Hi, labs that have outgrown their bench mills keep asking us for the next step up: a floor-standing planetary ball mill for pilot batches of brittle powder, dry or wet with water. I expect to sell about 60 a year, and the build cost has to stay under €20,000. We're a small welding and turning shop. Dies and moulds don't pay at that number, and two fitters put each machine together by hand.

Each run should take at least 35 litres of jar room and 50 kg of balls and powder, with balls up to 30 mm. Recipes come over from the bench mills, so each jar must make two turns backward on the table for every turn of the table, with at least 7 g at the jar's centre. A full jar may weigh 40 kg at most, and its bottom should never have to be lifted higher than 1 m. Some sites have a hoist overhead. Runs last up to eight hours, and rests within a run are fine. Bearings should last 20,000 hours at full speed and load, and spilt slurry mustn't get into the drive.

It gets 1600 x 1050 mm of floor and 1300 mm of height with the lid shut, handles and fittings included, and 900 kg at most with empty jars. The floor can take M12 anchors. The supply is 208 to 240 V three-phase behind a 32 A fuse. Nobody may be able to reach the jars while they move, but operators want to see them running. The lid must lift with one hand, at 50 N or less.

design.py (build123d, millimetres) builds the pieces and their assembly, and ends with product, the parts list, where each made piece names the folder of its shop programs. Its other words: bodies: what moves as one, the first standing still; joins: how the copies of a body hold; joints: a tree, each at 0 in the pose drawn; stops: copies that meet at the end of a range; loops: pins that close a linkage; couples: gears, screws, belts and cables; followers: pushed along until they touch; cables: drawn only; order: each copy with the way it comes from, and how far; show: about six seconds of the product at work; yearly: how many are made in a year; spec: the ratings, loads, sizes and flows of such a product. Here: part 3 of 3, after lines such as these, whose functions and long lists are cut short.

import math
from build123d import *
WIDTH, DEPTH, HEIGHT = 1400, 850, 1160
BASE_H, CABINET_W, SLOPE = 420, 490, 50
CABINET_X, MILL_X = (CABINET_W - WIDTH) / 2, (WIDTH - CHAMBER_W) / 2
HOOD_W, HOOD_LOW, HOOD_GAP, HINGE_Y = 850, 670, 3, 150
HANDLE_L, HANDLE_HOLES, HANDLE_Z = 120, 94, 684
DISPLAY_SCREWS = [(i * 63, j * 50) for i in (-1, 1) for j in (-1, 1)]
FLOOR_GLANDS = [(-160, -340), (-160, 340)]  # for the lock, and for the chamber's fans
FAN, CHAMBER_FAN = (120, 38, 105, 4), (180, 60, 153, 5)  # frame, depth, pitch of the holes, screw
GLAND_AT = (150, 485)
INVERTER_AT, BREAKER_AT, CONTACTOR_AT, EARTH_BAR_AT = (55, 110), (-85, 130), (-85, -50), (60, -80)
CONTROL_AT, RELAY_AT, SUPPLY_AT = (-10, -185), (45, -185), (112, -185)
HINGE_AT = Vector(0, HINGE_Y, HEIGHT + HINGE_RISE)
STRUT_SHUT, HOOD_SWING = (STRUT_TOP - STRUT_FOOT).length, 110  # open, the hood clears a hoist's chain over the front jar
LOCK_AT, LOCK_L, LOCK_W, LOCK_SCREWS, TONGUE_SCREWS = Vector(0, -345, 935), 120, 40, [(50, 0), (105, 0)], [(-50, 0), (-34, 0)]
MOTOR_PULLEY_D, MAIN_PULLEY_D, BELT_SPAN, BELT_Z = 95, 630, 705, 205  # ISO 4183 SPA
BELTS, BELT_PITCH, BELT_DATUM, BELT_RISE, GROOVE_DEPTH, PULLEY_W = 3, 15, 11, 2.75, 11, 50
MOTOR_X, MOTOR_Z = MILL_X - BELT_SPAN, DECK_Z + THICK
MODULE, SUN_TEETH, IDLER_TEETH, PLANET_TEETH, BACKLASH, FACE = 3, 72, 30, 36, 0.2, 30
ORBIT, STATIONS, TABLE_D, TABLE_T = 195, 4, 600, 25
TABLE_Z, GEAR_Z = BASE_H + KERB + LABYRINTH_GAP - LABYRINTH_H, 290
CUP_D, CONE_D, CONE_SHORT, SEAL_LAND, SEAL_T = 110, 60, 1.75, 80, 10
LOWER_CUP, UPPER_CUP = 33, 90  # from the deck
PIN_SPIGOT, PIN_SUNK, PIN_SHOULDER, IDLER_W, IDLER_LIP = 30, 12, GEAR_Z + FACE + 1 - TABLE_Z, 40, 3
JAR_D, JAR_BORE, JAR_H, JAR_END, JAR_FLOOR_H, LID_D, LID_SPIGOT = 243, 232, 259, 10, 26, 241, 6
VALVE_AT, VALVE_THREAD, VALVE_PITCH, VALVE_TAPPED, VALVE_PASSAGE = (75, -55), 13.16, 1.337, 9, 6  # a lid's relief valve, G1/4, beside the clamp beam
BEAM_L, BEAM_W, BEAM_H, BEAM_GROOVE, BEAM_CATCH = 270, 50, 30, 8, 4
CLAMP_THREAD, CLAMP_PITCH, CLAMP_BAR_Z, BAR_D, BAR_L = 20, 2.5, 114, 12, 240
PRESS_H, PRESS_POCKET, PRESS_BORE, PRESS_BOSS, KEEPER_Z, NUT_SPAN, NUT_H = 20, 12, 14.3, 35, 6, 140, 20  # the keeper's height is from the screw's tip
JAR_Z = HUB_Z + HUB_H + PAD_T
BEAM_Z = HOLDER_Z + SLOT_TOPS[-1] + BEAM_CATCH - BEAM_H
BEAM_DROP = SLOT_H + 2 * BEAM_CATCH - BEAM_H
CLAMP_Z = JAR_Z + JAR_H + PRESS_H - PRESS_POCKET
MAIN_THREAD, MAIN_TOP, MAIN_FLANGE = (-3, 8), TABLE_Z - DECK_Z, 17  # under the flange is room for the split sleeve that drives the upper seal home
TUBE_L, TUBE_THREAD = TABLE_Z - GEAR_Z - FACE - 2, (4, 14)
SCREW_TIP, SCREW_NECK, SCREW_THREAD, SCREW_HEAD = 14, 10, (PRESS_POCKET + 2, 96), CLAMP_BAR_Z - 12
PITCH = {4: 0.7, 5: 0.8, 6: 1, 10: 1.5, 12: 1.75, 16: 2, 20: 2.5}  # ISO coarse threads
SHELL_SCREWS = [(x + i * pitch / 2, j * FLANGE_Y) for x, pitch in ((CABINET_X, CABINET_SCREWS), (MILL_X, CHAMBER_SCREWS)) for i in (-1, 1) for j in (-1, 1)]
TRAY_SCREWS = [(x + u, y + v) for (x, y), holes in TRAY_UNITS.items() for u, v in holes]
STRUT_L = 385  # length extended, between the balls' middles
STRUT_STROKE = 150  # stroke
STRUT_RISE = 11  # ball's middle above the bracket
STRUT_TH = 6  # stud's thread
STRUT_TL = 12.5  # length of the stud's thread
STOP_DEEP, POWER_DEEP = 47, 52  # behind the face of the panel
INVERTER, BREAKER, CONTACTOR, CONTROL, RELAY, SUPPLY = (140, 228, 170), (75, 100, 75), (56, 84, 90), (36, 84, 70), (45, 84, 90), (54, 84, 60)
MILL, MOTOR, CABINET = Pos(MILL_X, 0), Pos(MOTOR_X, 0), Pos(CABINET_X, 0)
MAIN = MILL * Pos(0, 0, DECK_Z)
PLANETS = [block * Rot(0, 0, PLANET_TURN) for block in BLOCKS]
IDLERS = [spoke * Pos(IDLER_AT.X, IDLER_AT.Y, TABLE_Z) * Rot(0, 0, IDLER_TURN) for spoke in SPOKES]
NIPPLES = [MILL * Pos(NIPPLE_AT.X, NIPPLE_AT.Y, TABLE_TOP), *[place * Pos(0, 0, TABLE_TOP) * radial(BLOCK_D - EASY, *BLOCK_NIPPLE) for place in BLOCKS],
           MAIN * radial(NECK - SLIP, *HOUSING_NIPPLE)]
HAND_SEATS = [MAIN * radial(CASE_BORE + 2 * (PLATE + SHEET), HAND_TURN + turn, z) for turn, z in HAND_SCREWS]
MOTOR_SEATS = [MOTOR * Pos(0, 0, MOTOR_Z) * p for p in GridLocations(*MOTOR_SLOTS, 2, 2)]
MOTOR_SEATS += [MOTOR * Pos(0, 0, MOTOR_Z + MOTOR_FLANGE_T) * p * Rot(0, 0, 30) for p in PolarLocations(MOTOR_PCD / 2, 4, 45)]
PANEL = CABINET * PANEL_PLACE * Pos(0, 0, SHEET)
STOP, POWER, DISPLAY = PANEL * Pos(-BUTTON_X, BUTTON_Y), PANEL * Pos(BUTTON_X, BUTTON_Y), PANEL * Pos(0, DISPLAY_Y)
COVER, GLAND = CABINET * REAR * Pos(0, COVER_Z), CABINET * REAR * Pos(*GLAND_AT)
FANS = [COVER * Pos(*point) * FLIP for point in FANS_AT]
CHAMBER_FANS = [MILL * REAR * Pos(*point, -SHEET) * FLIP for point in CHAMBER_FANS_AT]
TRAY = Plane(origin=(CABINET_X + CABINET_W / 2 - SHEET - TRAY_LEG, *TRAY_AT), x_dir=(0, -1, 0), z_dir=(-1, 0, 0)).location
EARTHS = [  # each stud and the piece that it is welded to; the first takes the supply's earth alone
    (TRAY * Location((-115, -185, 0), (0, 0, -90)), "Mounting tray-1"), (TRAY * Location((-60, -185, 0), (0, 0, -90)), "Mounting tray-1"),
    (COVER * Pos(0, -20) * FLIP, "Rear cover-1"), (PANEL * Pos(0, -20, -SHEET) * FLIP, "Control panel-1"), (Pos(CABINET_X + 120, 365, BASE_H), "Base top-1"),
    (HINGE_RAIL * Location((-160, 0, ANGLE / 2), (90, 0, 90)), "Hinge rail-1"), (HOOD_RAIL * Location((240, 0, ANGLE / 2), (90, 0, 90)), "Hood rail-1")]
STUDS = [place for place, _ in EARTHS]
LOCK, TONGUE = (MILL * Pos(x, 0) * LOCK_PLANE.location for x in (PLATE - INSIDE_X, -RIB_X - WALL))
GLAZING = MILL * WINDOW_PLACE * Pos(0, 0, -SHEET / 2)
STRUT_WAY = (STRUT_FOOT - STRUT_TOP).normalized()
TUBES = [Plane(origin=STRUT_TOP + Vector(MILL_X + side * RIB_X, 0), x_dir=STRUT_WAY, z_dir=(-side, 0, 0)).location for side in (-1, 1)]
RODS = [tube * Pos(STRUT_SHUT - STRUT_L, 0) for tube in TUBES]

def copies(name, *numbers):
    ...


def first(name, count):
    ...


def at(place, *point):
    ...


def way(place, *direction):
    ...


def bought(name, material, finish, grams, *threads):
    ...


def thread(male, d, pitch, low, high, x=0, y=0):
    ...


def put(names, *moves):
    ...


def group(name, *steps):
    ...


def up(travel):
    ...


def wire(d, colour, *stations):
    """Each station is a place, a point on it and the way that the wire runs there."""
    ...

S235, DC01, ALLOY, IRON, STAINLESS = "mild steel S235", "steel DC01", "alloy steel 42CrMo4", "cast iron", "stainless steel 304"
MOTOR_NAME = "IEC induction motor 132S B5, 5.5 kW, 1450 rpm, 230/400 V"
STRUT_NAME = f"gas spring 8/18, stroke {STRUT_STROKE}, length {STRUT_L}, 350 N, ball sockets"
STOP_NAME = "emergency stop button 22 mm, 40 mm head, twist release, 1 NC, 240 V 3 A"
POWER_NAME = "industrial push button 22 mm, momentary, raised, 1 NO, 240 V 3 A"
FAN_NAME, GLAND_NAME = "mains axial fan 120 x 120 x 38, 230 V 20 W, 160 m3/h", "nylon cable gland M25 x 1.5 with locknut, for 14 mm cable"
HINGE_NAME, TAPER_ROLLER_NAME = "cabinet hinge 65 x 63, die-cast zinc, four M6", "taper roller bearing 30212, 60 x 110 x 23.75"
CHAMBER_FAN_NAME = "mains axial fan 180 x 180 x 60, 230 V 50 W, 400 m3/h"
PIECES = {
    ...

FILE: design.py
    "Grease nipple": bought("straight grease nipple M10 x 1.5, cone head", "zinc steel", "zinc steel", 7, thread(True, 10, 1.5, 0, -6)),
    "Relief valve": bought("relief valve G1/4 for steam, set to 0.5 bar, with vent knob and sealing ring", STAINLESS, "steel", 45, thread(True, VALVE_THREAD, VALVE_PITCH, 0, -8)),
    "Main pulley": bought("V-belt pulley ISO 4183 SPA 630, 3 grooves, bore 50 with keyway", IRON, "blackened steel", 27000),
    "Belt": {**bought("V-belt SPA 2650, 12.7 x 10", "rubber", "black rubber", 320), "flexible": True},
    "Motor": bought(MOTOR_NAME, "aluminium", "grey paint", 35500),

    "Motor shaft": bought(MOTOR_NAME, "steel C45", "steel", 3500, thread(False, 12, 1.75, -80, -56)),
    "Window strip": bought("glazing strip EPDM, 14 wide, for 2 mm sheet and 4 mm pane", "rubber EPDM", "black rubber", 110),
    "Handle": bought("bridge handle 120, holes 94, M6 inserts", "PA6-GF30", "black plastic", 45, *[thread(False, 6, 1, 0, 13, x) for x in (-HANDLE_HOLES / 2, HANDLE_HOLES / 2)]),
    "Fixed leaf": bought(HINGE_NAME, "zinc", "black paint", 110), "Hood leaf": bought(HINGE_NAME, "zinc", "black paint", 90),
    "Gas spring tube": bought(STRUT_NAME, S235, "black paint", 126), "Gas spring rod": bought(STRUT_NAME, "steel C35", "chrome", 88),
    **{name: bought(STRUT_NAME, "zinc steel", "zinc steel", 9.2, thread(True, STRUT_TH, 1, 0, -STRUT_TL, x)) for name, x in (("Tube stud", 0), ("Rod stud", STRUT_L))},
    "Guard lock": bought("guard locking safety switch, locked by spring, freed by 24 V 8 W or its key release, 2 contacts, holds 1300 N, IP67", "PBT-GF30 V0", "black plastic", 350),
    "Lock tongue": bought("straight tongue for a guard locking switch, 88 x 16 x 3", STAINLESS, "steel", 30),
    "Earth stud": bought("weld stud M6 x 16, ISO 13918 PT, steel 4.8, copper plated", S235, "copper plated steel", 3, thread(True, 6, 1, 2, 16)),
    "Earth lug": bought("tinned ring lug M6, for 2.5 to 6 mm2", "copper", "tin", 3),
    "Gland": bought(GLAND_NAME, "PA6", "black plastic", 19, thread(True, 25, 1.5, -10, 0)), "Gland nut": bought(GLAND_NAME, "PA6", "black plastic", 3, thread(False, 25, 1.5, 0, 6)),
    "Inverter": bought("frequency inverter 5.5 kW, 3 x 208 to 240 V, IP20, with safe torque off", "PC-ABS V0", "dark grey plastic", 3800),
    "Breaker": bought("circuit breaker, 3 poles, 32 A, 240 V, IP20", "PA6-GF30 V0", "light grey plastic", 700),
    "Contactor": bought("contactor, 3 poles, 32 A, 1 NO auxiliary, coil 230 V, IP20", "PA6-GF30 V0", "light grey plastic", 450),
    "Control breaker": bought("circuit breaker, 2 poles, 2 A, 240 V, IP20", "PA6-GF30 V0", "light grey plastic", 250),
    "Power supply": bought("cased power supply, 230 V in, 24 V 30 W out, double insulated, IP20", "PC V0", "dark grey plastic", 190),
    "Safety relay": bought("safety relay for a guard lock, with standstill monitor on the motor's voltage, 24 V 3 W, IP20", "PA6-GF30 V0", "yellow plastic", 350),
    "Earth bar": bought("earth bar, 10 ways, 1.5 to 10 mm2", "brass", "brass", 100),
    "Chamber fan frame": bought(CHAMBER_FAN_NAME, "aluminium A380", "black paint", 1100), "Chamber fan rotor": bought(CHAMBER_FAN_NAME, "PA6", "dark grey plastic", 600),
    "Fan frame": bought(FAN_NAME, "aluminium A380", "black paint", 341), "Fan rotor": bought(FAN_NAME, "PA6", "dark grey plastic", 209),
    "Display": bought("touch panel 5.7 inch, 24 V 5 W, RS-485, one output, with four M4 brass inserts", "ABS V0", "black plastic", 400, *[thread(False, 4, 0.7, 0, 7, x, y) for x, y in DISPLAY_SCREWS]),
    "Stop barrel": bought(STOP_NAME, "PA6", "black plastic", 14, thread(True, 22, 1.5, -14, 0)), "Stop head": bought(STOP_NAME, "PA6", "red plastic", 14),
    "Stop contacts": bought(STOP_NAME, "PA6", "grey plastic", 30, thread(False, 22, 1.5, -13, 0)),
    "Power barrel": bought(POWER_NAME, "PA6", "black plastic", 12, thread(True, 22, 1.5, -14, 0)), "Power button": bought(POWER_NAME, "PC", "red plastic", 3),
    "Power contacts": bought(POWER_NAME, "PA6", "grey plastic", 30, thread(False, 22, 1.5, -13, 0)),
}
PIECES["Main shaft"]["threads"] = [thread(True, CONE_D, 2, *MAIN_THREAD)]
PIECES["Grease tube"]["threads"] = [thread(True, 10, PITCH[10], *TUBE_THREAD)]
PIECES["Clamp screw"]["threads"] = [thread(True, CLAMP_THREAD, CLAMP_PITCH, *SCREW_THREAD)]
PIECES["Clamp beam"]["threads"] = [thread(False, CLAMP_THREAD, CLAMP_PITCH, 0, BEAM_H)]
PIECES["Jar lid"]["threads"] = [thread(False, VALVE_THREAD, VALVE_PITCH, JAR_END - VALVE_TAPPED, JAR_END, *VALVE_AT)]
PIECES["Lock nut"]["threads"] = [thread(False, CLAMP_THREAD, CLAMP_PITCH, 0, NUT_H)]

X, Z = [1, 0, 0], [0, 0, 1]
BODIES = {
    "frame": ["Deck-1"],
    "motor": ["Motor shaft-1", "Motor pulley-1", "End washer-10", "Pulley washer-1", "Pulley bolt-1"],
    "turntable": ["Turntable-1", "Grease tube-1", "Main shaft-1", "Shaft nut-1", "Main key-1", "Main pulley-1", "End washer-1", "Wedge washer-1", "End bolt-1", *first("Bearing cone", 2), *first("Table screw", 6),
                  *first("Block screw", 16), *first("Planet outer ring", 8), *first("Planet seal", 8), *first("Idler inner ring", 8), *first("Grease nipple", 5),
                  *[copy for name in ("Planet block", "Idler pin", "Idler screw", "Pin circlip") for copy in first(name, STATIONS)]],
    "hood": ["Hood skin-1", "Hood rail-1", "Window strip-1", "Window pane-1", "Handle-1", "Lock tongue-1", "Earth stud-7", "Earth lug-7", "Earth nut-7", *first("Hinge screw", 4),
             *[copy for name in ("Hood rib", "Handle screw", "Tongue screw", "Hood leaf", "Tube stud", "Stud nut") for copy in first(name, 2)]],
    "stop": ["Stop head-1"], "power": ["Power button-1"]}
JOINTS = [
    {"name": "motor", "type": "hinge", "on": "frame", "moves": "motor", "at": at(MOTOR, 0, 0, MOTOR_Z), "axis": Z},
    {"name": "turntable", "type": "hinge", "on": "frame", "moves": "turntable", "at": at(MAIN, 0, 0, UPPER_CUP), "axis": Z},
    {"name": "hood", "type": "hinge", "on": "frame", "moves": "hood", "at": at(MILL * Pos(HINGE_AT)), "axis": [-1, 0, 0], "range": [0, HOOD_SWING],
     "holds_by": ["Hood rib-1", "Cross rail-2"]},  # the gas springs press the heels on the rail with 33 N m
    {"name": "stop", "type": "slide", "on": "frame", "moves": "stop", "at": at(STOP), "axis": way(STOP, 0, 0, -1), "range": [0, 5]},
    {"name": "power", "type": "slide", "on": "frame", "moves": "power", "at": at(POWER), "axis": way(POWER, 0, 0, -1), "range": [0, 4]}]
# Slackened, the motor plate slides 35 in to fit the belts and 40 out to tension them; it stands bolted down
COUPLES = [{"follows": "turntable", "drive": "motor", "between": ["Main pulley-1", "Motor pulley-1"], "belt": "Belt-2"}]
LOOPS, FOLLOWERS = [], []
STOPS = [{"joint": "hood", "at": 0, "between": ["Hood skin-1", "Buffer-1"]}, {"joint": "hood", "at": HOOD_SWING, "between": ["Hood rib-1", "Cross rail-2"]}]
SIDES, SKIRTS = ("Lock side-1", "Chamber side-1"), ("Long skirt-1", "Rear skirt-1")
JOINS = [  # MIG welds (TIG on the jars, discharge for the studs), ground flush where they show
    *[[f"Foot plate-{n}", f"Leg-{n}", "weld"] for n in range(1, 5)],
    *[[piece, f"Leg-{leg}", "weld"] for n in (1, 2) for piece in (f"Long rail-{n}", SKIRTS[n - 1]) for leg in (n, n + 2)],
    *[[f"{piece}-{n}", f"Leg-{leg}", "weld"] for piece in ("End rail", "End skirt") for n in (1, 2) for leg in (2 * n - 1, 2 * n)],
    *[["Deck-1", other, "weld"] for other in (*first("Long rail", 2), *first("End rail", 2), "Tension lug-1", "Gear case-1")],
    *[["Base top-1", other, "weld"] for other in (*SKIRTS, *first("End skirt", 2), "Gear case-1")],
    *[["Chamber back-1", other, "weld"] for other in (*SIDES, "Chamber front-1", "Hinge rail-1")],
    *[["Chamber front-1", other, "weld"] for other in (*SIDES, "Cross rail-1")],
    *[["Hood skin-1", other, "weld"] for other in (*first("Hood rib", 2), "Hood rail-1")],
    *[["Cabinet shell-1", other, "weld"] for other in first("Cabinet side", 2)], ["Mounting tray-1", "Cabinet side-2", "weld"],
    *[[host, f"Earth stud-{n}", "weld"] for n, (_, host) in enumerate(EARTHS, 1)], ["Lock pad-1", "Lock side-1", "weld"],
    *[[nut, "Cabinet shell-1", "press"] for nut in first("Clinch nut", 12)], ["Rear lining-1", "Chamber back-1", "glue"], ["Main key-1", "Main shaft-1", "press"],
    ["Upper seal-1", "Main housing-1", "press"], ["Lower seal-1", "Main housing-1", "press"]]  # seals are sold 0.3 oversize and drawn as fitted
for n in (1, 2):
    BODIES |= {f"strut tube {n}": [f"Gas spring tube-{n}"], f"strut rod {n}": [f"Gas spring rod-{n}"], f"fan {n}": [f"Fan rotor-{n}"], f"chamber fan {n}": [f"Chamber fan rotor-{n}"]}
    JOINTS += [*[{"name": name, "type": "hinge", "on": "frame", "moves": name, "at": at(fan), "axis": way(fan, 0, 0, 1)}
                 for name, fan in ((f"fan {n}", FANS[n - 1]), (f"chamber fan {n}", CHAMBER_FANS[n - 1]))],
               {"name": f"strut swing {n}", "type": "hinge", "on": "hood", "moves": f"strut tube {n}", "at": at(TUBES[n - 1], 0, 0, STRUT_RISE), "axis": X},
               {"name": f"strut {n}", "type": "slide", "on": f"strut tube {n}", "moves": f"strut rod {n}", "at": at(RODS[n - 1], STRUT_L, 0, STRUT_RISE), "axis": list(STRUT_WAY),
                "range": [STRUT_L - STRUT_STROKE - STRUT_SHUT, STRUT_L - STRUT_SHUT]}]
    LOOPS += [{"between": [f"strut rod {n}", "frame"], "at": at(RODS[n - 1], STRUT_L, 0, STRUT_RISE), "axis": X}]
    JOINS += [*[[bar, SIDES[n - 1], "weld"] for bar in (f"Strut post-{n}", "Cross rail-1", "Cross rail-2", "Hinge rail-1")], ["Hood rail-1", f"Hood rib-{n}", "weld"],
              [f"Side lining-{n}", SIDES[n - 1], "glue"], [f"Buffer-{n}", "Cross rail-1", "glue"],
              [f"Bearing cup-{n}", "Main housing-1", "press"], [f"Bearing cone-{n}", "Main shaft-1", "press"]]

STATION_NUMBERS, END_PARTS = range(1, STATIONS + 1), ("End washer", "Wedge washer", "End bolt")
SCREW_TURN = 360 * (BEAM_Z - CLAMP_Z - PRESS_POCKET) / CLAMP_PITCH  # until the plate meets the beam
NUT_TURN = 360 * (CLAMP_Z + SCREW_HEAD - BEAM_Z - BEAM_H - NUT_H) / CLAMP_PITCH  # from the beam up to the screw's head
TURNTABLE_STEPS, JAR_STEPS = [], []

for n, planet, idler in zip(STATION_NUMBERS, PLANETS, IDLERS):
    a, b = 2 * n - 1, 2 * n  # upper and lower bearing; gear key and taper key
    BODIES |= {  # Slackened, the clamp is pushed 14 along its beam and tilted out whole; then the jar lifts out. Jar and lid stand as part of their station
        f"idler {n}": [f"Idler gear-{n}", f"Idler circlip-{n}", *copies("Idler outer ring", a, b)],
        f"planet {n}": [*[f"{name}-{n}" for name in ("Planet shaft", "Bearing spacer", "Planet gear", "Holder floor", "Holder wall", "Jar pad", "Jar floor", "Jar wall", "Jar gasket", "Jar lid", "Relief valve")],
                        *[f"{name}-{k}" for name in ("Planet inner ring", "Planet key", "Jar handle", "Lid handle") for k in (a, b)],
                        *[f"{name}-{k}" for name in END_PARTS for k in (n + 1, n + 5)], *copies("Ball", 3 * n - 2, 3 * n - 1, 3 * n)],
        f"clamp {n}": [f"Clamp screw-{n}", f"Tommy bar-{n}"], f"beam {n}": [f"Clamp beam-{n}"], f"lock {n}": [f"Lock nut-{n}"], f"plate {n}": [f"Pressure plate-{n}", f"Keeper screw-{n}"]}
    JOINTS += [
        {"name": f"idler {n}", "type": "hinge", "on": "turntable", "moves": f"idler {n}", "at": at(idler, 0, 0, PIN_SHOULDER), "axis": Z},
        {"name": f"planet {n}", "type": "hinge", "on": "turntable", "moves": f"planet {n}", "at": at(planet, 0, 0, TABLE_Z), "axis": Z},
        # The screw lifts the beam until its upper grooves catch the wall; slack, its weight keeps the lower ones caught
        {"name": f"beam {n}", "type": "slide", "on": f"planet {n}", "moves": f"beam {n}", "at": at(planet, 0, 0, BEAM_Z), "axis": Z, "range": [-BEAM_DROP, 0], "lifts_off": True},
        {"name": f"clamp {n}", "type": "screw", "on": f"beam {n}", "moves": f"clamp {n}", "at": at(planet, 0, 0, BEAM_Z), "axis": Z, "pitch": CLAMP_PITCH,
         "range": [0, SCREW_TURN], "after": {f"lock {n}": 180}, "holds_by": [f"Lock nut-{n}", f"Clamp beam-{n}"]},
        {"name": f"plate {n}", "type": "hinge", "on": f"clamp {n}", "moves": f"plate {n}", "at": at(planet, 0, 0, CLAMP_Z), "axis": Z},
        {"name": f"lock {n}", "type": "screw", "on": f"clamp {n}", "moves": f"lock {n}", "at": at(planet, 0, 0, BEAM_Z + BEAM_H), "axis": Z, "pitch": CLAMP_PITCH, "range": [0, NUT_TURN]}]
    STOPS += [{"joint": f"lock {n}", "at": NUT_TURN, "between": [f"Lock nut-{n}", f"Clamp screw-{n}"]},
              {"joint": f"clamp {n}", "at": SCREW_TURN, "between": [f"Pressure plate-{n}", f"Clamp beam-{n}"]}]
    COUPLES += [{"follows": f"idler {n}", "drive": "turntable", "ratio": SUN_TEETH / IDLER_TEETH, "between": [f"Idler gear-{n}", "Sun gear-1"]},
                {"follows": f"planet {n}", "drive": f"idler {n}", "ratio": -IDLER_TEETH / PLANET_TEETH, "between": [f"Planet gear-{n}", f"Idler gear-{n}"]}]
    FOLLOWERS += [{"joint": f"beam {n}", "between": [f"Pressure plate-{n}", f"Jar lid-{n}"], "toward": -1}]
    JOINS += [[f"Holder wall-{n}", f"Holder floor-{n}", "weld"], [f"Jar wall-{n}", f"Jar floor-{n}", "weld"], [f"Jar pad-{n}", f"Holder floor-{n}", "glue"],
              *[[f"{handle}-{k}", f"{host}-{n}", "weld"] for handle, host in (("Jar handle", "Jar wall"), ("Lid handle", "Jar lid")) for k in (a, b)],
              # One hand holds a handle of the jar; 120 to 210 N from the other on the bar clamps these with 5 to 9 kN
              [f"Jar floor-{n}", f"Jar pad-{n}", "rests"], [f"Jar lid-{n}", f"Jar gasket-{n}", "rests"], [f"Jar gasket-{n}", f"Jar wall-{n}", "rests"],
              [f"Tommy bar-{n}", f"Clamp screw-{n}", "press"],
              *[[f"{part}-{k}", f"{seat}-{n}", "press"] for part, seat in (("Planet inner ring", "Planet shaft"), ("Planet outer ring", "Planet block"), ("Planet seal", "Planet block"),
                                                                      ("Planet key", "Planet shaft"), ("Idler inner ring", "Idler pin"), ("Idler outer ring", "Idler gear")) for k in (a, b)]]
    TURNTABLE_STEPS += [
        group(f"planet shaft {n}", put(f"Planet shaft-{n}"), put(f"Planet inner ring-{a}", up(-180)), put(copies("Planet key", a, b), way(planet, 100, 0, 0))),
        group(f"planet unit {n}", put(f"Planet block-{n}"), put(f"Planet outer ring-{a}", up(60)), put(f"Planet outer ring-{b}", up(-60)), put(f"@planet shaft {n}", up(200)),
              put(f"Bearing spacer-{n}", up(-150)), put(f"Planet inner ring-{b}", up(-100)), put(f"Planet seal-{a}", up(80)), put(f"Planet seal-{b}", up(-60))),
        put(f"@planet unit {n}", up(200)), put(copies("Block screw", *range(4 * n - 3, 4 * n + 1)), up(100)), put(f"Grease nipple-{n + 1}", way(NIPPLES[n], 0, 0, 60)),
        # A tube backs the upper inner ring while the pin goes in; then pin and gear stand on a stepped nest, and a flat sleeve presses both rings of the lower bearing
        group(f"idler gear {n}", put(f"Idler gear-{n}"), put(f"Idler inner ring-{a}, Idler outer ring-{a}", up(-50)), put(f"Idler pin-{n}", up(60)),
              put(f"Idler inner ring-{b}, Idler outer ring-{b}", up(-50)), put(f"Idler circlip-{n}", up(-20)), put(f"Pin circlip-{n}", up(-20))),
        put(f"@idler gear {n}", up(-150)), put(f"Idler screw-{n}", up(100)),
        put(f"Planet gear-{n}", up(-80)), *[put(f"{name}-{n + 1}", up(-60)) for name in END_PARTS]]
    JAR_STEPS += [
        group(f"holder {n}", put(f"Holder floor-{n}"), put(f"Holder wall-{n}", up(40)), put(f"Jar pad-{n}", up(400))),
        put(f"@holder {n}", up(500)), *[put(f"{name}-{n + 5}", up(500)) for name in END_PARTS],
        group(f"jar {n}", put(f"Jar floor-{n}"), put(f"Jar wall-{n}", up(20)), put(copies("Jar handle", a, b), up(70))),
        group(f"lid {n}", put(f"Jar lid-{n}"), put(copies("Lid handle", a, b), up(20)), put(f"Relief valve-{n}", up(60))),
        put(f"@jar {n}", up(450)), put(copies("Ball", 3 * n - 2, 3 * n - 1, 3 * n), up(450)), put(f"Jar gasket-{n}", up(200)), put(f"@lid {n}", up(200)), put(f"Pressure plate-{n}", up(200)),
        put(f"Clamp beam-{n}", up(-BEAM_CATCH - 2), way(planet, 280, 0, 0), up(200)),
        group(f"clamp screw {n}", put(f"Clamp screw-{n}"), put(f"Tommy bar-{n}", way(planet, BAR_L, 0, 0)), put(f"Lock nut-{n}", up(-90))), put(f"@clamp screw {n}", up(150)),
        put(f"Keeper screw-{n}", way(planet, 0, 30, 0), way(planet, 30, 0, 0), up(200))]


def earthing(n, *moves):
    return [put(f"Earth {name}-{n}", *moves) for name in ("stud", "lug", "nut")]


WINDOW_MIDDLE, PANEL_OUT = GLAZING.position, way(PANEL, 0, 0, 200)
ORDER = [
    put("Long rail-1"), put("Leg-1", (-100, 0, 0)), put("Leg-3", (100, 0, 0)), put(first("End rail", 2), (0, 100, 0)), put("Leg-2, Leg-4", (0, 100, 0)), put("Long rail-2", (0, 100, 0)),
    put(first("Foot plate", 4), up(-30)), put("Deck-1", up(250)), put("Tension lug-1, Gear case-1", up(250)), put("Base top-1", up(50)),
    put("End skirt-1", (-50, 0, 0)), put("End skirt-2", (50, 0, 0)), put("Long skirt-1", (0, -50, 0)), put("Rear skirt-1", (0, 50, 0)),

    # The upper seal waits high on its land, and is driven home with a split sleeve once the shaft is in
    group("main shaft", put("Main shaft-1"), put("Upper seal-1", up(-250)), put("Bearing cone-1", up(-250))),
    group("main bearing", put("Main housing-1"), put("Bearing cup-1", up(80)), put("Bearing cup-2", up(-80)), put("Sun gear-1", up(120)), put(first("Sun screw", 6), up(120)),
          put("Grease nipple-6", way(NIPPLES[5], 0, 0, 60)), put("@main shaft", up(250)), put("Bearing cone-2", up(-150)), put("Shaft nut-1", up(-120)), put("Lower seal-1", up(-100)), put("Main key-1", (100, 0, 0))),
    put("@main bearing", up(300)), put(first("Housing bolt", 6), up(-300)),
    group("turntable", put("Turntable-1"), put("Grease nipple-1", up(30)), put("Grease tube-1", up(-30)), *TURNTABLE_STEPS),
    put("@turntable", up(220)), put(first("Table screw", 6), up(120)),  # the idlers are turned into mesh through the hand hole
    put("Case cover-1", (-20, 20, 0), (-420, 0, 0), (0, -220, 0), up(300)), *[put(f"Guard screw-{k}", way(seat, 0, 0, 20), (0, 300, 0)) for k, seat in enumerate(HAND_SEATS, 11)],
    put("Main pulley-1", up(-300)), *[put(f"{name}-1", up(-220)) for name in END_PARTS],
    group("jack", put("Jack screw-1"), put("Jack nut-1", (-80, 0, 0))), put("@jack", (60, 0, 0), up(60), (-200, 0, 0), up(200)),
    group("motor", put("Motor plate-1"), put("Motor-1, Motor shaft-1", up(120)),
          *[put(f"{name}-{k}", up(32), way(MOTOR_SEATS[k - 1] * Rot(0, 0, -30), 150, 0, 0)) for k in range(5, 9) for name in ("Washer", "Motor bolt")],
          put("Motor pulley-1", up(-100)), put("End washer-10", up(-30)), put("Pulley washer-1", up(-30)), put("Pulley bolt-1", up(-60))),
    put("@motor", up(350)), put(first("Washer", 4), up(450)), put(first("Motor bolt", 4), up(450)),
    {"put": first("Belt", BELTS), "in_place": "wound"},  # endless belts, laid over the pulleys with the motor slid in
    put("Belt guard-1", up(-100), (-350, 0, 0), (0, -DEPTH, 0)), put("Belt guard-2", up(-100), (350, 0, 0), (0, -DEPTH, 0)), put(first("Guard screw", 10), up(-200)),
    put("Hatch cover-1", (0, 50, 0)), put(first("Hatch screw", 8), (0, 50, 0)), put(first("Floor gland", 2), up(300)), *earthing(5, up(300)),
    *JAR_STEPS,
    group("hood", put("Hood skin-1"), put(first("Hood rib", 2), (0, 60, 0), up(-600)), put("Hood rail-1", up(-600)), put("Handle-1", (0, -50, 0)), put(first("Handle screw", 2), (0, 700, 0)),
          put("Lock tongue-1", (-50, 0, 0)), put(first("Tongue screw", 2), (-50, 0, 0)), *earthing(7, (0, -30, 0), up(-600))),
    group("chamber", put("Chamber back-1"), put("Chamber front-1", (0, -50, 0)), put("Cross rail-1", (0, 100, 0), up(-300)), put("Hinge rail-1", up(-800)), put("Lock side-1", (-50, 0, 0)), put("Chamber side-1", (50, 0, 0)),
          put("Cross rail-2", up(-800)), put(first("Strut post", 2), up(-600)), put("Lock pad-1", (60, 0, 0), up(-600)), *earthing(6, (0, 30, 0), up(-800)), put("Rear lining-1", (0, -100, 0), up(-750)), put("Side lining-1", (60, 0, 0), (0, -100, 0), up(-750)),
          put("Side lining-2", (-60, 0, 0), (0, -100, 0), up(-750)),
          *[put(f"Chamber fan frame-{n}, Chamber fan rotor-{n}", (0, -60, 0), (side * 60, 0, 0), up(-750)) for n, side in ((1, 1), (2, -1))],
          put(first("Chamber fan screw", 8), (0, 80, 0)), put(first("Chamber fan nut", 8), (0, -60, 0), up(-750)),
          put(first("Buffer", 2), up(550)), put("Guard lock-1", (60, 0, 0), up(-600)), put(first("Lock screw", 2), (60, 0, 0), up(-600)),
          put("@hood", up(250)) | {"turn": {"at": at(MILL * Pos(HINGE_AT)), "axis": [-1, 0, 0], "angle": 90}},
          put(first("Fixed leaf", 2) + first("Hood leaf", 2), up(50)), put(first("Hinge screw", 8), up(50)),
          *[put([f"{name}-{n}" for name in ("Gas spring tube", "Gas spring rod", "Tube stud", "Rod stud")], (-40 * side, 0, 0), up(-800)) for n, side in ((1, -1), (2, 1))],
          *[put(f"Stud nut-{n}", (12 * side, 0, 0), up(rise), (0, aside, 0), (-60 * side, 0, 0), up(-750))
            for n, side, rise, aside in ((1, -1, -70, 40), (2, 1, -70, 40), (3, -1, 50, -60), (4, 1, 50, -60))]),
    put("@chamber", up(520)),
    *[put(f"Shell screw-{k}", up(25), (MILL_X - x, 0, 0), (0, math.copysign(50, -y), 0), up(WINDOW_MIDDLE.Z - BASE_H - 60), (0, -DEPTH - y, 0) if y > 0 else (0, -200, 0))
      for k, (x, y) in enumerate(SHELL_SCREWS[4:], 5)],
    {"put": ["Window strip-1"], "in_place": "opened"}, put("Window pane-1", way(GLAZING, 0, 0, 300)),  # the strip is bent in along the cut edge
    group("panel", put("Control panel-1"), *earthing(4, way(PANEL, 0, 0, -100)), put("Display-1", PANEL_OUT), put(first("Display screw", 4), way(PANEL, 0, 0, -100)),
          put("Stop barrel-1, Stop head-1", PANEL_OUT), put("Stop contacts-1", way(PANEL, 0, 0, -100)),
          put("Power barrel-1, Power button-1", PANEL_OUT), put("Power contacts-1", way(PANEL, 0, 0, -100))),
    group("cabinet", put("Cabinet shell-1"), put(first("Clinch nut", 6), way(PANEL, 0, 0, -30), (-CABINET_W, 0, 0)), put(copies("Clinch nut", *range(7, 13)), (0, -30, 0), (-CABINET_W, 0, 0)),
          put("Cabinet side-2", (50, 0, 0)), put("Mounting tray-1", (-500, 0, 0)), put("Cabinet side-1", (-50, 0, 0)),
          *earthing(1, (-40, 0, 0), up(-200)), *earthing(2, (-40, 0, 0), up(-200)),
          *[put(f"{name}-1", (-40, 0, 0), up(-650)) for name in ("Inverter", "Breaker", "Contactor", "Earth bar", "Control breaker", "Safety relay", "Power supply")],
          put(first("Tray screw", len(TRAY_SCREWS)), (-220, 0, 0), up(-650)), put("Gland-1", (0, 50, 0)), put("Gland nut-1", (0, -60, 0), up(-120))),
    put("@cabinet", up(800)), put("Shell screw-2, Shell screw-4", up(20), (0, -40, 0), up(170), (0, 200, 0)), put("Shell screw-1, Shell screw-3", up(218), (0, 900, 0)),
    put("@panel", PANEL_OUT), put(first("Panel screw", 6), PANEL_OUT),
    group("cover", put("Rear cover-1"), *earthing(3, (0, -60, 0)), *[put(f"Fan frame-{n}, Fan rotor-{n}", (0, -60, 0)) for n in (1, 2)],
          put(first("Fan screw", 8), (0, 60, 0)), put(first("Fan nut", 8), (0, -60, 0))),
    put("@cover", (0, 100, 0)), put(first("Cover screw", 6), (0, 50, 0))]

# Wiring. The supply cable is wired to an isolator on the wall. Wires are tied in looms, and drawn by their ends and lanes
RISING, FALLING, OUT, IN = (0, 1, 0), (0, -1, 0), (0, 0, 1), (0, 0, -1)
SHEATH_END = (GLAND, (0, 0, -35), IN)
FAN_CABLE, FAN_CORE = 6.7, 2.5  # control cable 3G1.5, over its sheath and over a core
MAINS_CORE = 4.5  # 6 mm2 for the breaker's 32 A: the supply cable 4G6, and its phases and earth as far as the inverter


def terminal(place, size, edge, pole, heading):
    """On the upper (1) or lower (-1) edge of a unit on the tray."""
    return TRAY * Pos(*place), (pole, edge * size[1] / 2, size[2] / 2), heading


def inverter_terminal(pole, heading=RISING):
    return terminal(INVERTER_AT, INVERTER, -1, 12 * pole, heading)


def coil_terminal(side, heading):
    return terminal(CONTACTOR_AT, CONTACTOR, -1, 25 * side, heading)


def motor_terminal(pole):
    return MOTOR, (15 * pole - 25, 165, MOTOR_Z + 200), IN


def lug(n, heading):
    return STUDS[n - 1], (25, 0, 4), heading


def earth_way(k, heading=OUT):
    return TRAY * Pos(*EARTH_BAR_AT), (10 * k - 45, 0, 12), heading


def relay_terminal(edge, pole, heading):
    return terminal(RELAY_AT, RELAY, edge, 4 * pole, heading)


def through_floor(n):
    """Down through a floor gland, and up again through the motor's well."""
    gland = Pos(*FLOOR_GLANDS[n - 1], BASE_H)
    return (gland, (0, 0, 22), IN), (gland, (0, 0, -8), IN), (MOTOR, (190, math.copysign(200, gland.position.Y), BASE_H), OUT)


def fan_core(k):
    """Where a core leaves the sheath of the cable to the chamber's fans."""
    return TRAY, (FAN_CORE * k - 40, -120, 110), RISING


def to_panel(start, lane, place, point):
    """Runs forward above the motor, and turns up to the back of the panel."""
    return wire(2.5, "red", start, (TRAY, (-30, -30 - 6 * lane, 205), X), (TRAY, (300, -30 - 6 * lane, 205), X), (place, point, OUT))


BACK = (-1, 0, 0)
CABLES = [
    # supply; earth goes from the tray to a bar, which has a way each for inverter, motor, cover, base, panel and fans
    wire(14, "black", (GLAND, (0, 7 - GLAND_AT[1], 450), IN), (GLAND, (0, -220, 150), RISING), (GLAND, (0, 0, 30), IN), SHEATH_END),
    wire(MAINS_CORE, "green", SHEATH_END, lug(1, BACK)),
    *[wire(MAINS_CORE if k < 2 else 4, "green", earth_way(k), *rest) for k, rest in enumerate((
        [(STUDS[1], (25, 0, 44), X), (STUDS[1], (45, 0, 24), IN), lug(2, BACK)],
        [inverter_terminal(-5)], [motor_terminal(3)], [lug(3, BACK)], [lug(5, BACK)], [(TRAY, (300, -60, 190), X), lug(4, BACK)]))],
    *[wire(2.5, "green", earth_way(k), (fan, (FAN[2] / 2, FAN[2] / 2, FAN[1] + 10), IN)) for k, fan in enumerate(FANS, 6)],
    wire(FAN_CORE, "green", earth_way(8), fan_core(0)),
    {"d": 4, "finish": "green plastic", "through": [  # earth bond across the hinge
        ["frame", at(STUDS[5], 25, 0, 4), IN], ["frame", at(MILL, -200, HINGE_Y, HEIGHT - 100), FALLING], ["hood", at(STUDS[6], 25, 0, 4), OUT]]},
    # two phases feed the control breaker, and that the 24 V supply, which stays on when the drive is off
    *[wire(4, colour, terminal(BREAKER_AT, BREAKER, -1, 30 * side, FALLING), (TRAY, (-30, 20, 110 + 4 * side), FALLING), terminal(CONTROL_AT, CONTROL, 1, 9 * side, FALLING))
      for side, colour in ((-1, "brown"), (1, "grey"))],
    *[wire(2.5, "red", terminal(CONTROL_AT, CONTROL, -1, 9 * side, FALLING), (TRAY, (78, -225, 100 + 4 * side), RISING), (TRAY, (SUPPLY_AT[0] + 9 * side, -140, 90), RISING),
           terminal(SUPPLY_AT, SUPPLY, 1, 9 * side, FALLING)) for side in (-1, 1)],
    # the contactor's coil lies behind the safety relay (hood locked), the emergency stop and the power button; it holds itself by a contact across that button
    wire(2.5, "red", terminal(CONTROL_AT, CONTROL, -1, 9, FALLING), (TRAY, (14, -243, 40), X), relay_terminal(-1, -4, RISING)),
    to_panel(relay_terminal(1, -4, RISING), 0, STOP, (-8, 0, -STOP_DEEP)),
    wire(2.5, "red", (STOP, (8, 0, -STOP_DEEP), IN), (POWER, (-8, 0, -POWER_DEEP), OUT)),
    to_panel(coil_terminal(1, FALLING), 1, POWER, (8, 0, -POWER_DEEP)),
    *[to_panel(terminal(CONTACTOR_AT, CONTACTOR, 1, 25 * side, RISING), 2.5 + side / 2, POWER, (8 * side, 8, -POWER_DEEP)) for side in (-1, 1)],
    wire(2.5, "red", terminal(CONTROL_AT, CONTROL, -1, -9, FALLING), (TRAY, (-85, -227, 45), RISING), coil_terminal(-1, RISING)),
    # all fans lie across the coil, and so stand still while the hood is free; a cable of three cores runs to those of the chamber
    *[wire(2.5, "red", coil_terminal(side, FALLING), (TRAY, (-110, -130, 140 + 4 * side), OUT), (fan, (6 * side - 40, 60, 19), FALLING)) for fan in FANS for side in (-1, 1)],
    *[wire(FAN_CORE, "red", coil_terminal(side, FALLING), fan_core(side)) for side in (-1, 1)],
    wire(FAN_CABLE, "black", (CHAMBER_FANS[0], (40, CHAMBER_FAN[0] / 2, 30), RISING), *through_floor(2), fan_core(0)),
    wire(FAN_CABLE, "black", (CHAMBER_FANS[0], (-CHAMBER_FAN[0] / 2, -40, 10), BACK), (CHAMBER_FANS[1], (CHAMBER_FAN[0] / 2, -40, 10), BACK)),
    # 24 V to the safety relay, and on to the display, whose key asks for the hood; the relay frees the lock only when the motor's voltage has died away
    *[wire(2.5, "blue", terminal(SUPPLY_AT, SUPPLY, -1, 9 * side, FALLING), relay_terminal(-1, 3 - side, RISING)) for side in (-1, 1)],
    wire(6, "grey", relay_terminal(1, 2.5, RISING), (TRAY, (300, -80, 150), X), (DISPLAY, (20, -30, -32), OUT)),
    wire(6, "grey", inverter_terminal(5, FALLING), (TRAY, (300, -40, 150), X), (DISPLAY, (0, -30, -32), OUT)),
    # six cores to the lock's solenoid and its two contacts; either contact drops the contactor and takes the inverter's torque off
    wire(6, "grey", (LOCK, (LOCK_L, 0, LOCK_W / 2), X), *through_floor(1), (TRAY, (200, -115, 50), BACK), relay_terminal(1, 4.5, FALLING)),
    wire(6, "grey", relay_terminal(1, 0.5, RISING), inverter_terminal(4))]
for k, colour in enumerate(("brown", "black", "grey"), -1):  # each phase: breaker, contactor, inverter, motor in delta; and a lead to the standstill monitor
    CABLES += [
        wire(MAINS_CORE, colour, SHEATH_END, (TRAY, (-140, -150, 40 + 6 * k), RISING), (TRAY, (-140, 180, 40 + 6 * k), RISING), (TRAY, (9 * k - 112, 208 + 9 * k, 40 + 3 * k), X),
             terminal(BREAKER_AT, BREAKER, 1, 18 * k, FALLING)),
        wire(MAINS_CORE, colour, terminal(BREAKER_AT, BREAKER, -1, 18 * k, FALLING), terminal(CONTACTOR_AT, CONTACTOR, 1, 14 * k, FALLING)),
        wire(MAINS_CORE, colour, terminal(CONTACTOR_AT, CONTACTOR, -1, 14 * k, FALLING), (TRAY, (-30, -125 + 8 * k, 65), X), inverter_terminal(-3 - k)),
        wire(4, colour, inverter_terminal(k + 1, FALLING), motor_terminal(k + 1)),
        wire(2.5, colour, inverter_terminal(k + 1, FALLING), relay_terminal(1, k - 2, FALLING))]

ORBIT_TURN = 360 * MAIN_PULLEY_D / MOTOR_PULLEY_D  # degrees of the motor for one orbit

product = {
    "name": "Planetary ball mill, 4 x 10 litres", "yearly": 60, "pieces": PIECES, "bodies": BODIES, "joins": JOINS, "joints": JOINTS, "loops": LOOPS, "couples": COUPLES,
    "followers": FOLLOWERS, "stops": STOPS, "cables": CABLES, "order": ORDER,
    "spec": {"size": [WIDTH, DEPTH, HEIGHT], "grams": 800000, "volts": 230, "watts": 5500,  # the enclosure, without handle, hinges and gland
             "loads": [{"joint": "turntable", "newton_metres": 245},  # the motor's rated torque, geared down
                       {"on": "Holder wall-1", "newtons": 5200, "way": X, "at": at(PLANETS[0], 0, 0, JAR_Z + JAR_H / 2)}]},  # a station with a full steel charge, at top speed
    "show": [{"move": {"hood": HOOD_SWING}, "seconds": 1},
             {"move": {"motor": ORBIT_TURN / 2}, "seconds": 1.8},  # the table is turned by hand to reach each jar
             {"move": {"hood": 0}, "seconds": 1}, {"move": {"power": 4}, "seconds": 0.2}, {"move": {"power": 0}, "seconds": 0.2},
             {"move": {"motor": 2 * ORBIT_TURN, **{f"{fan} {n}": 2160 for fan in ("fan", "chamber fan") for n in (1, 2)}}, "seconds": 2, "steady": True}],
}
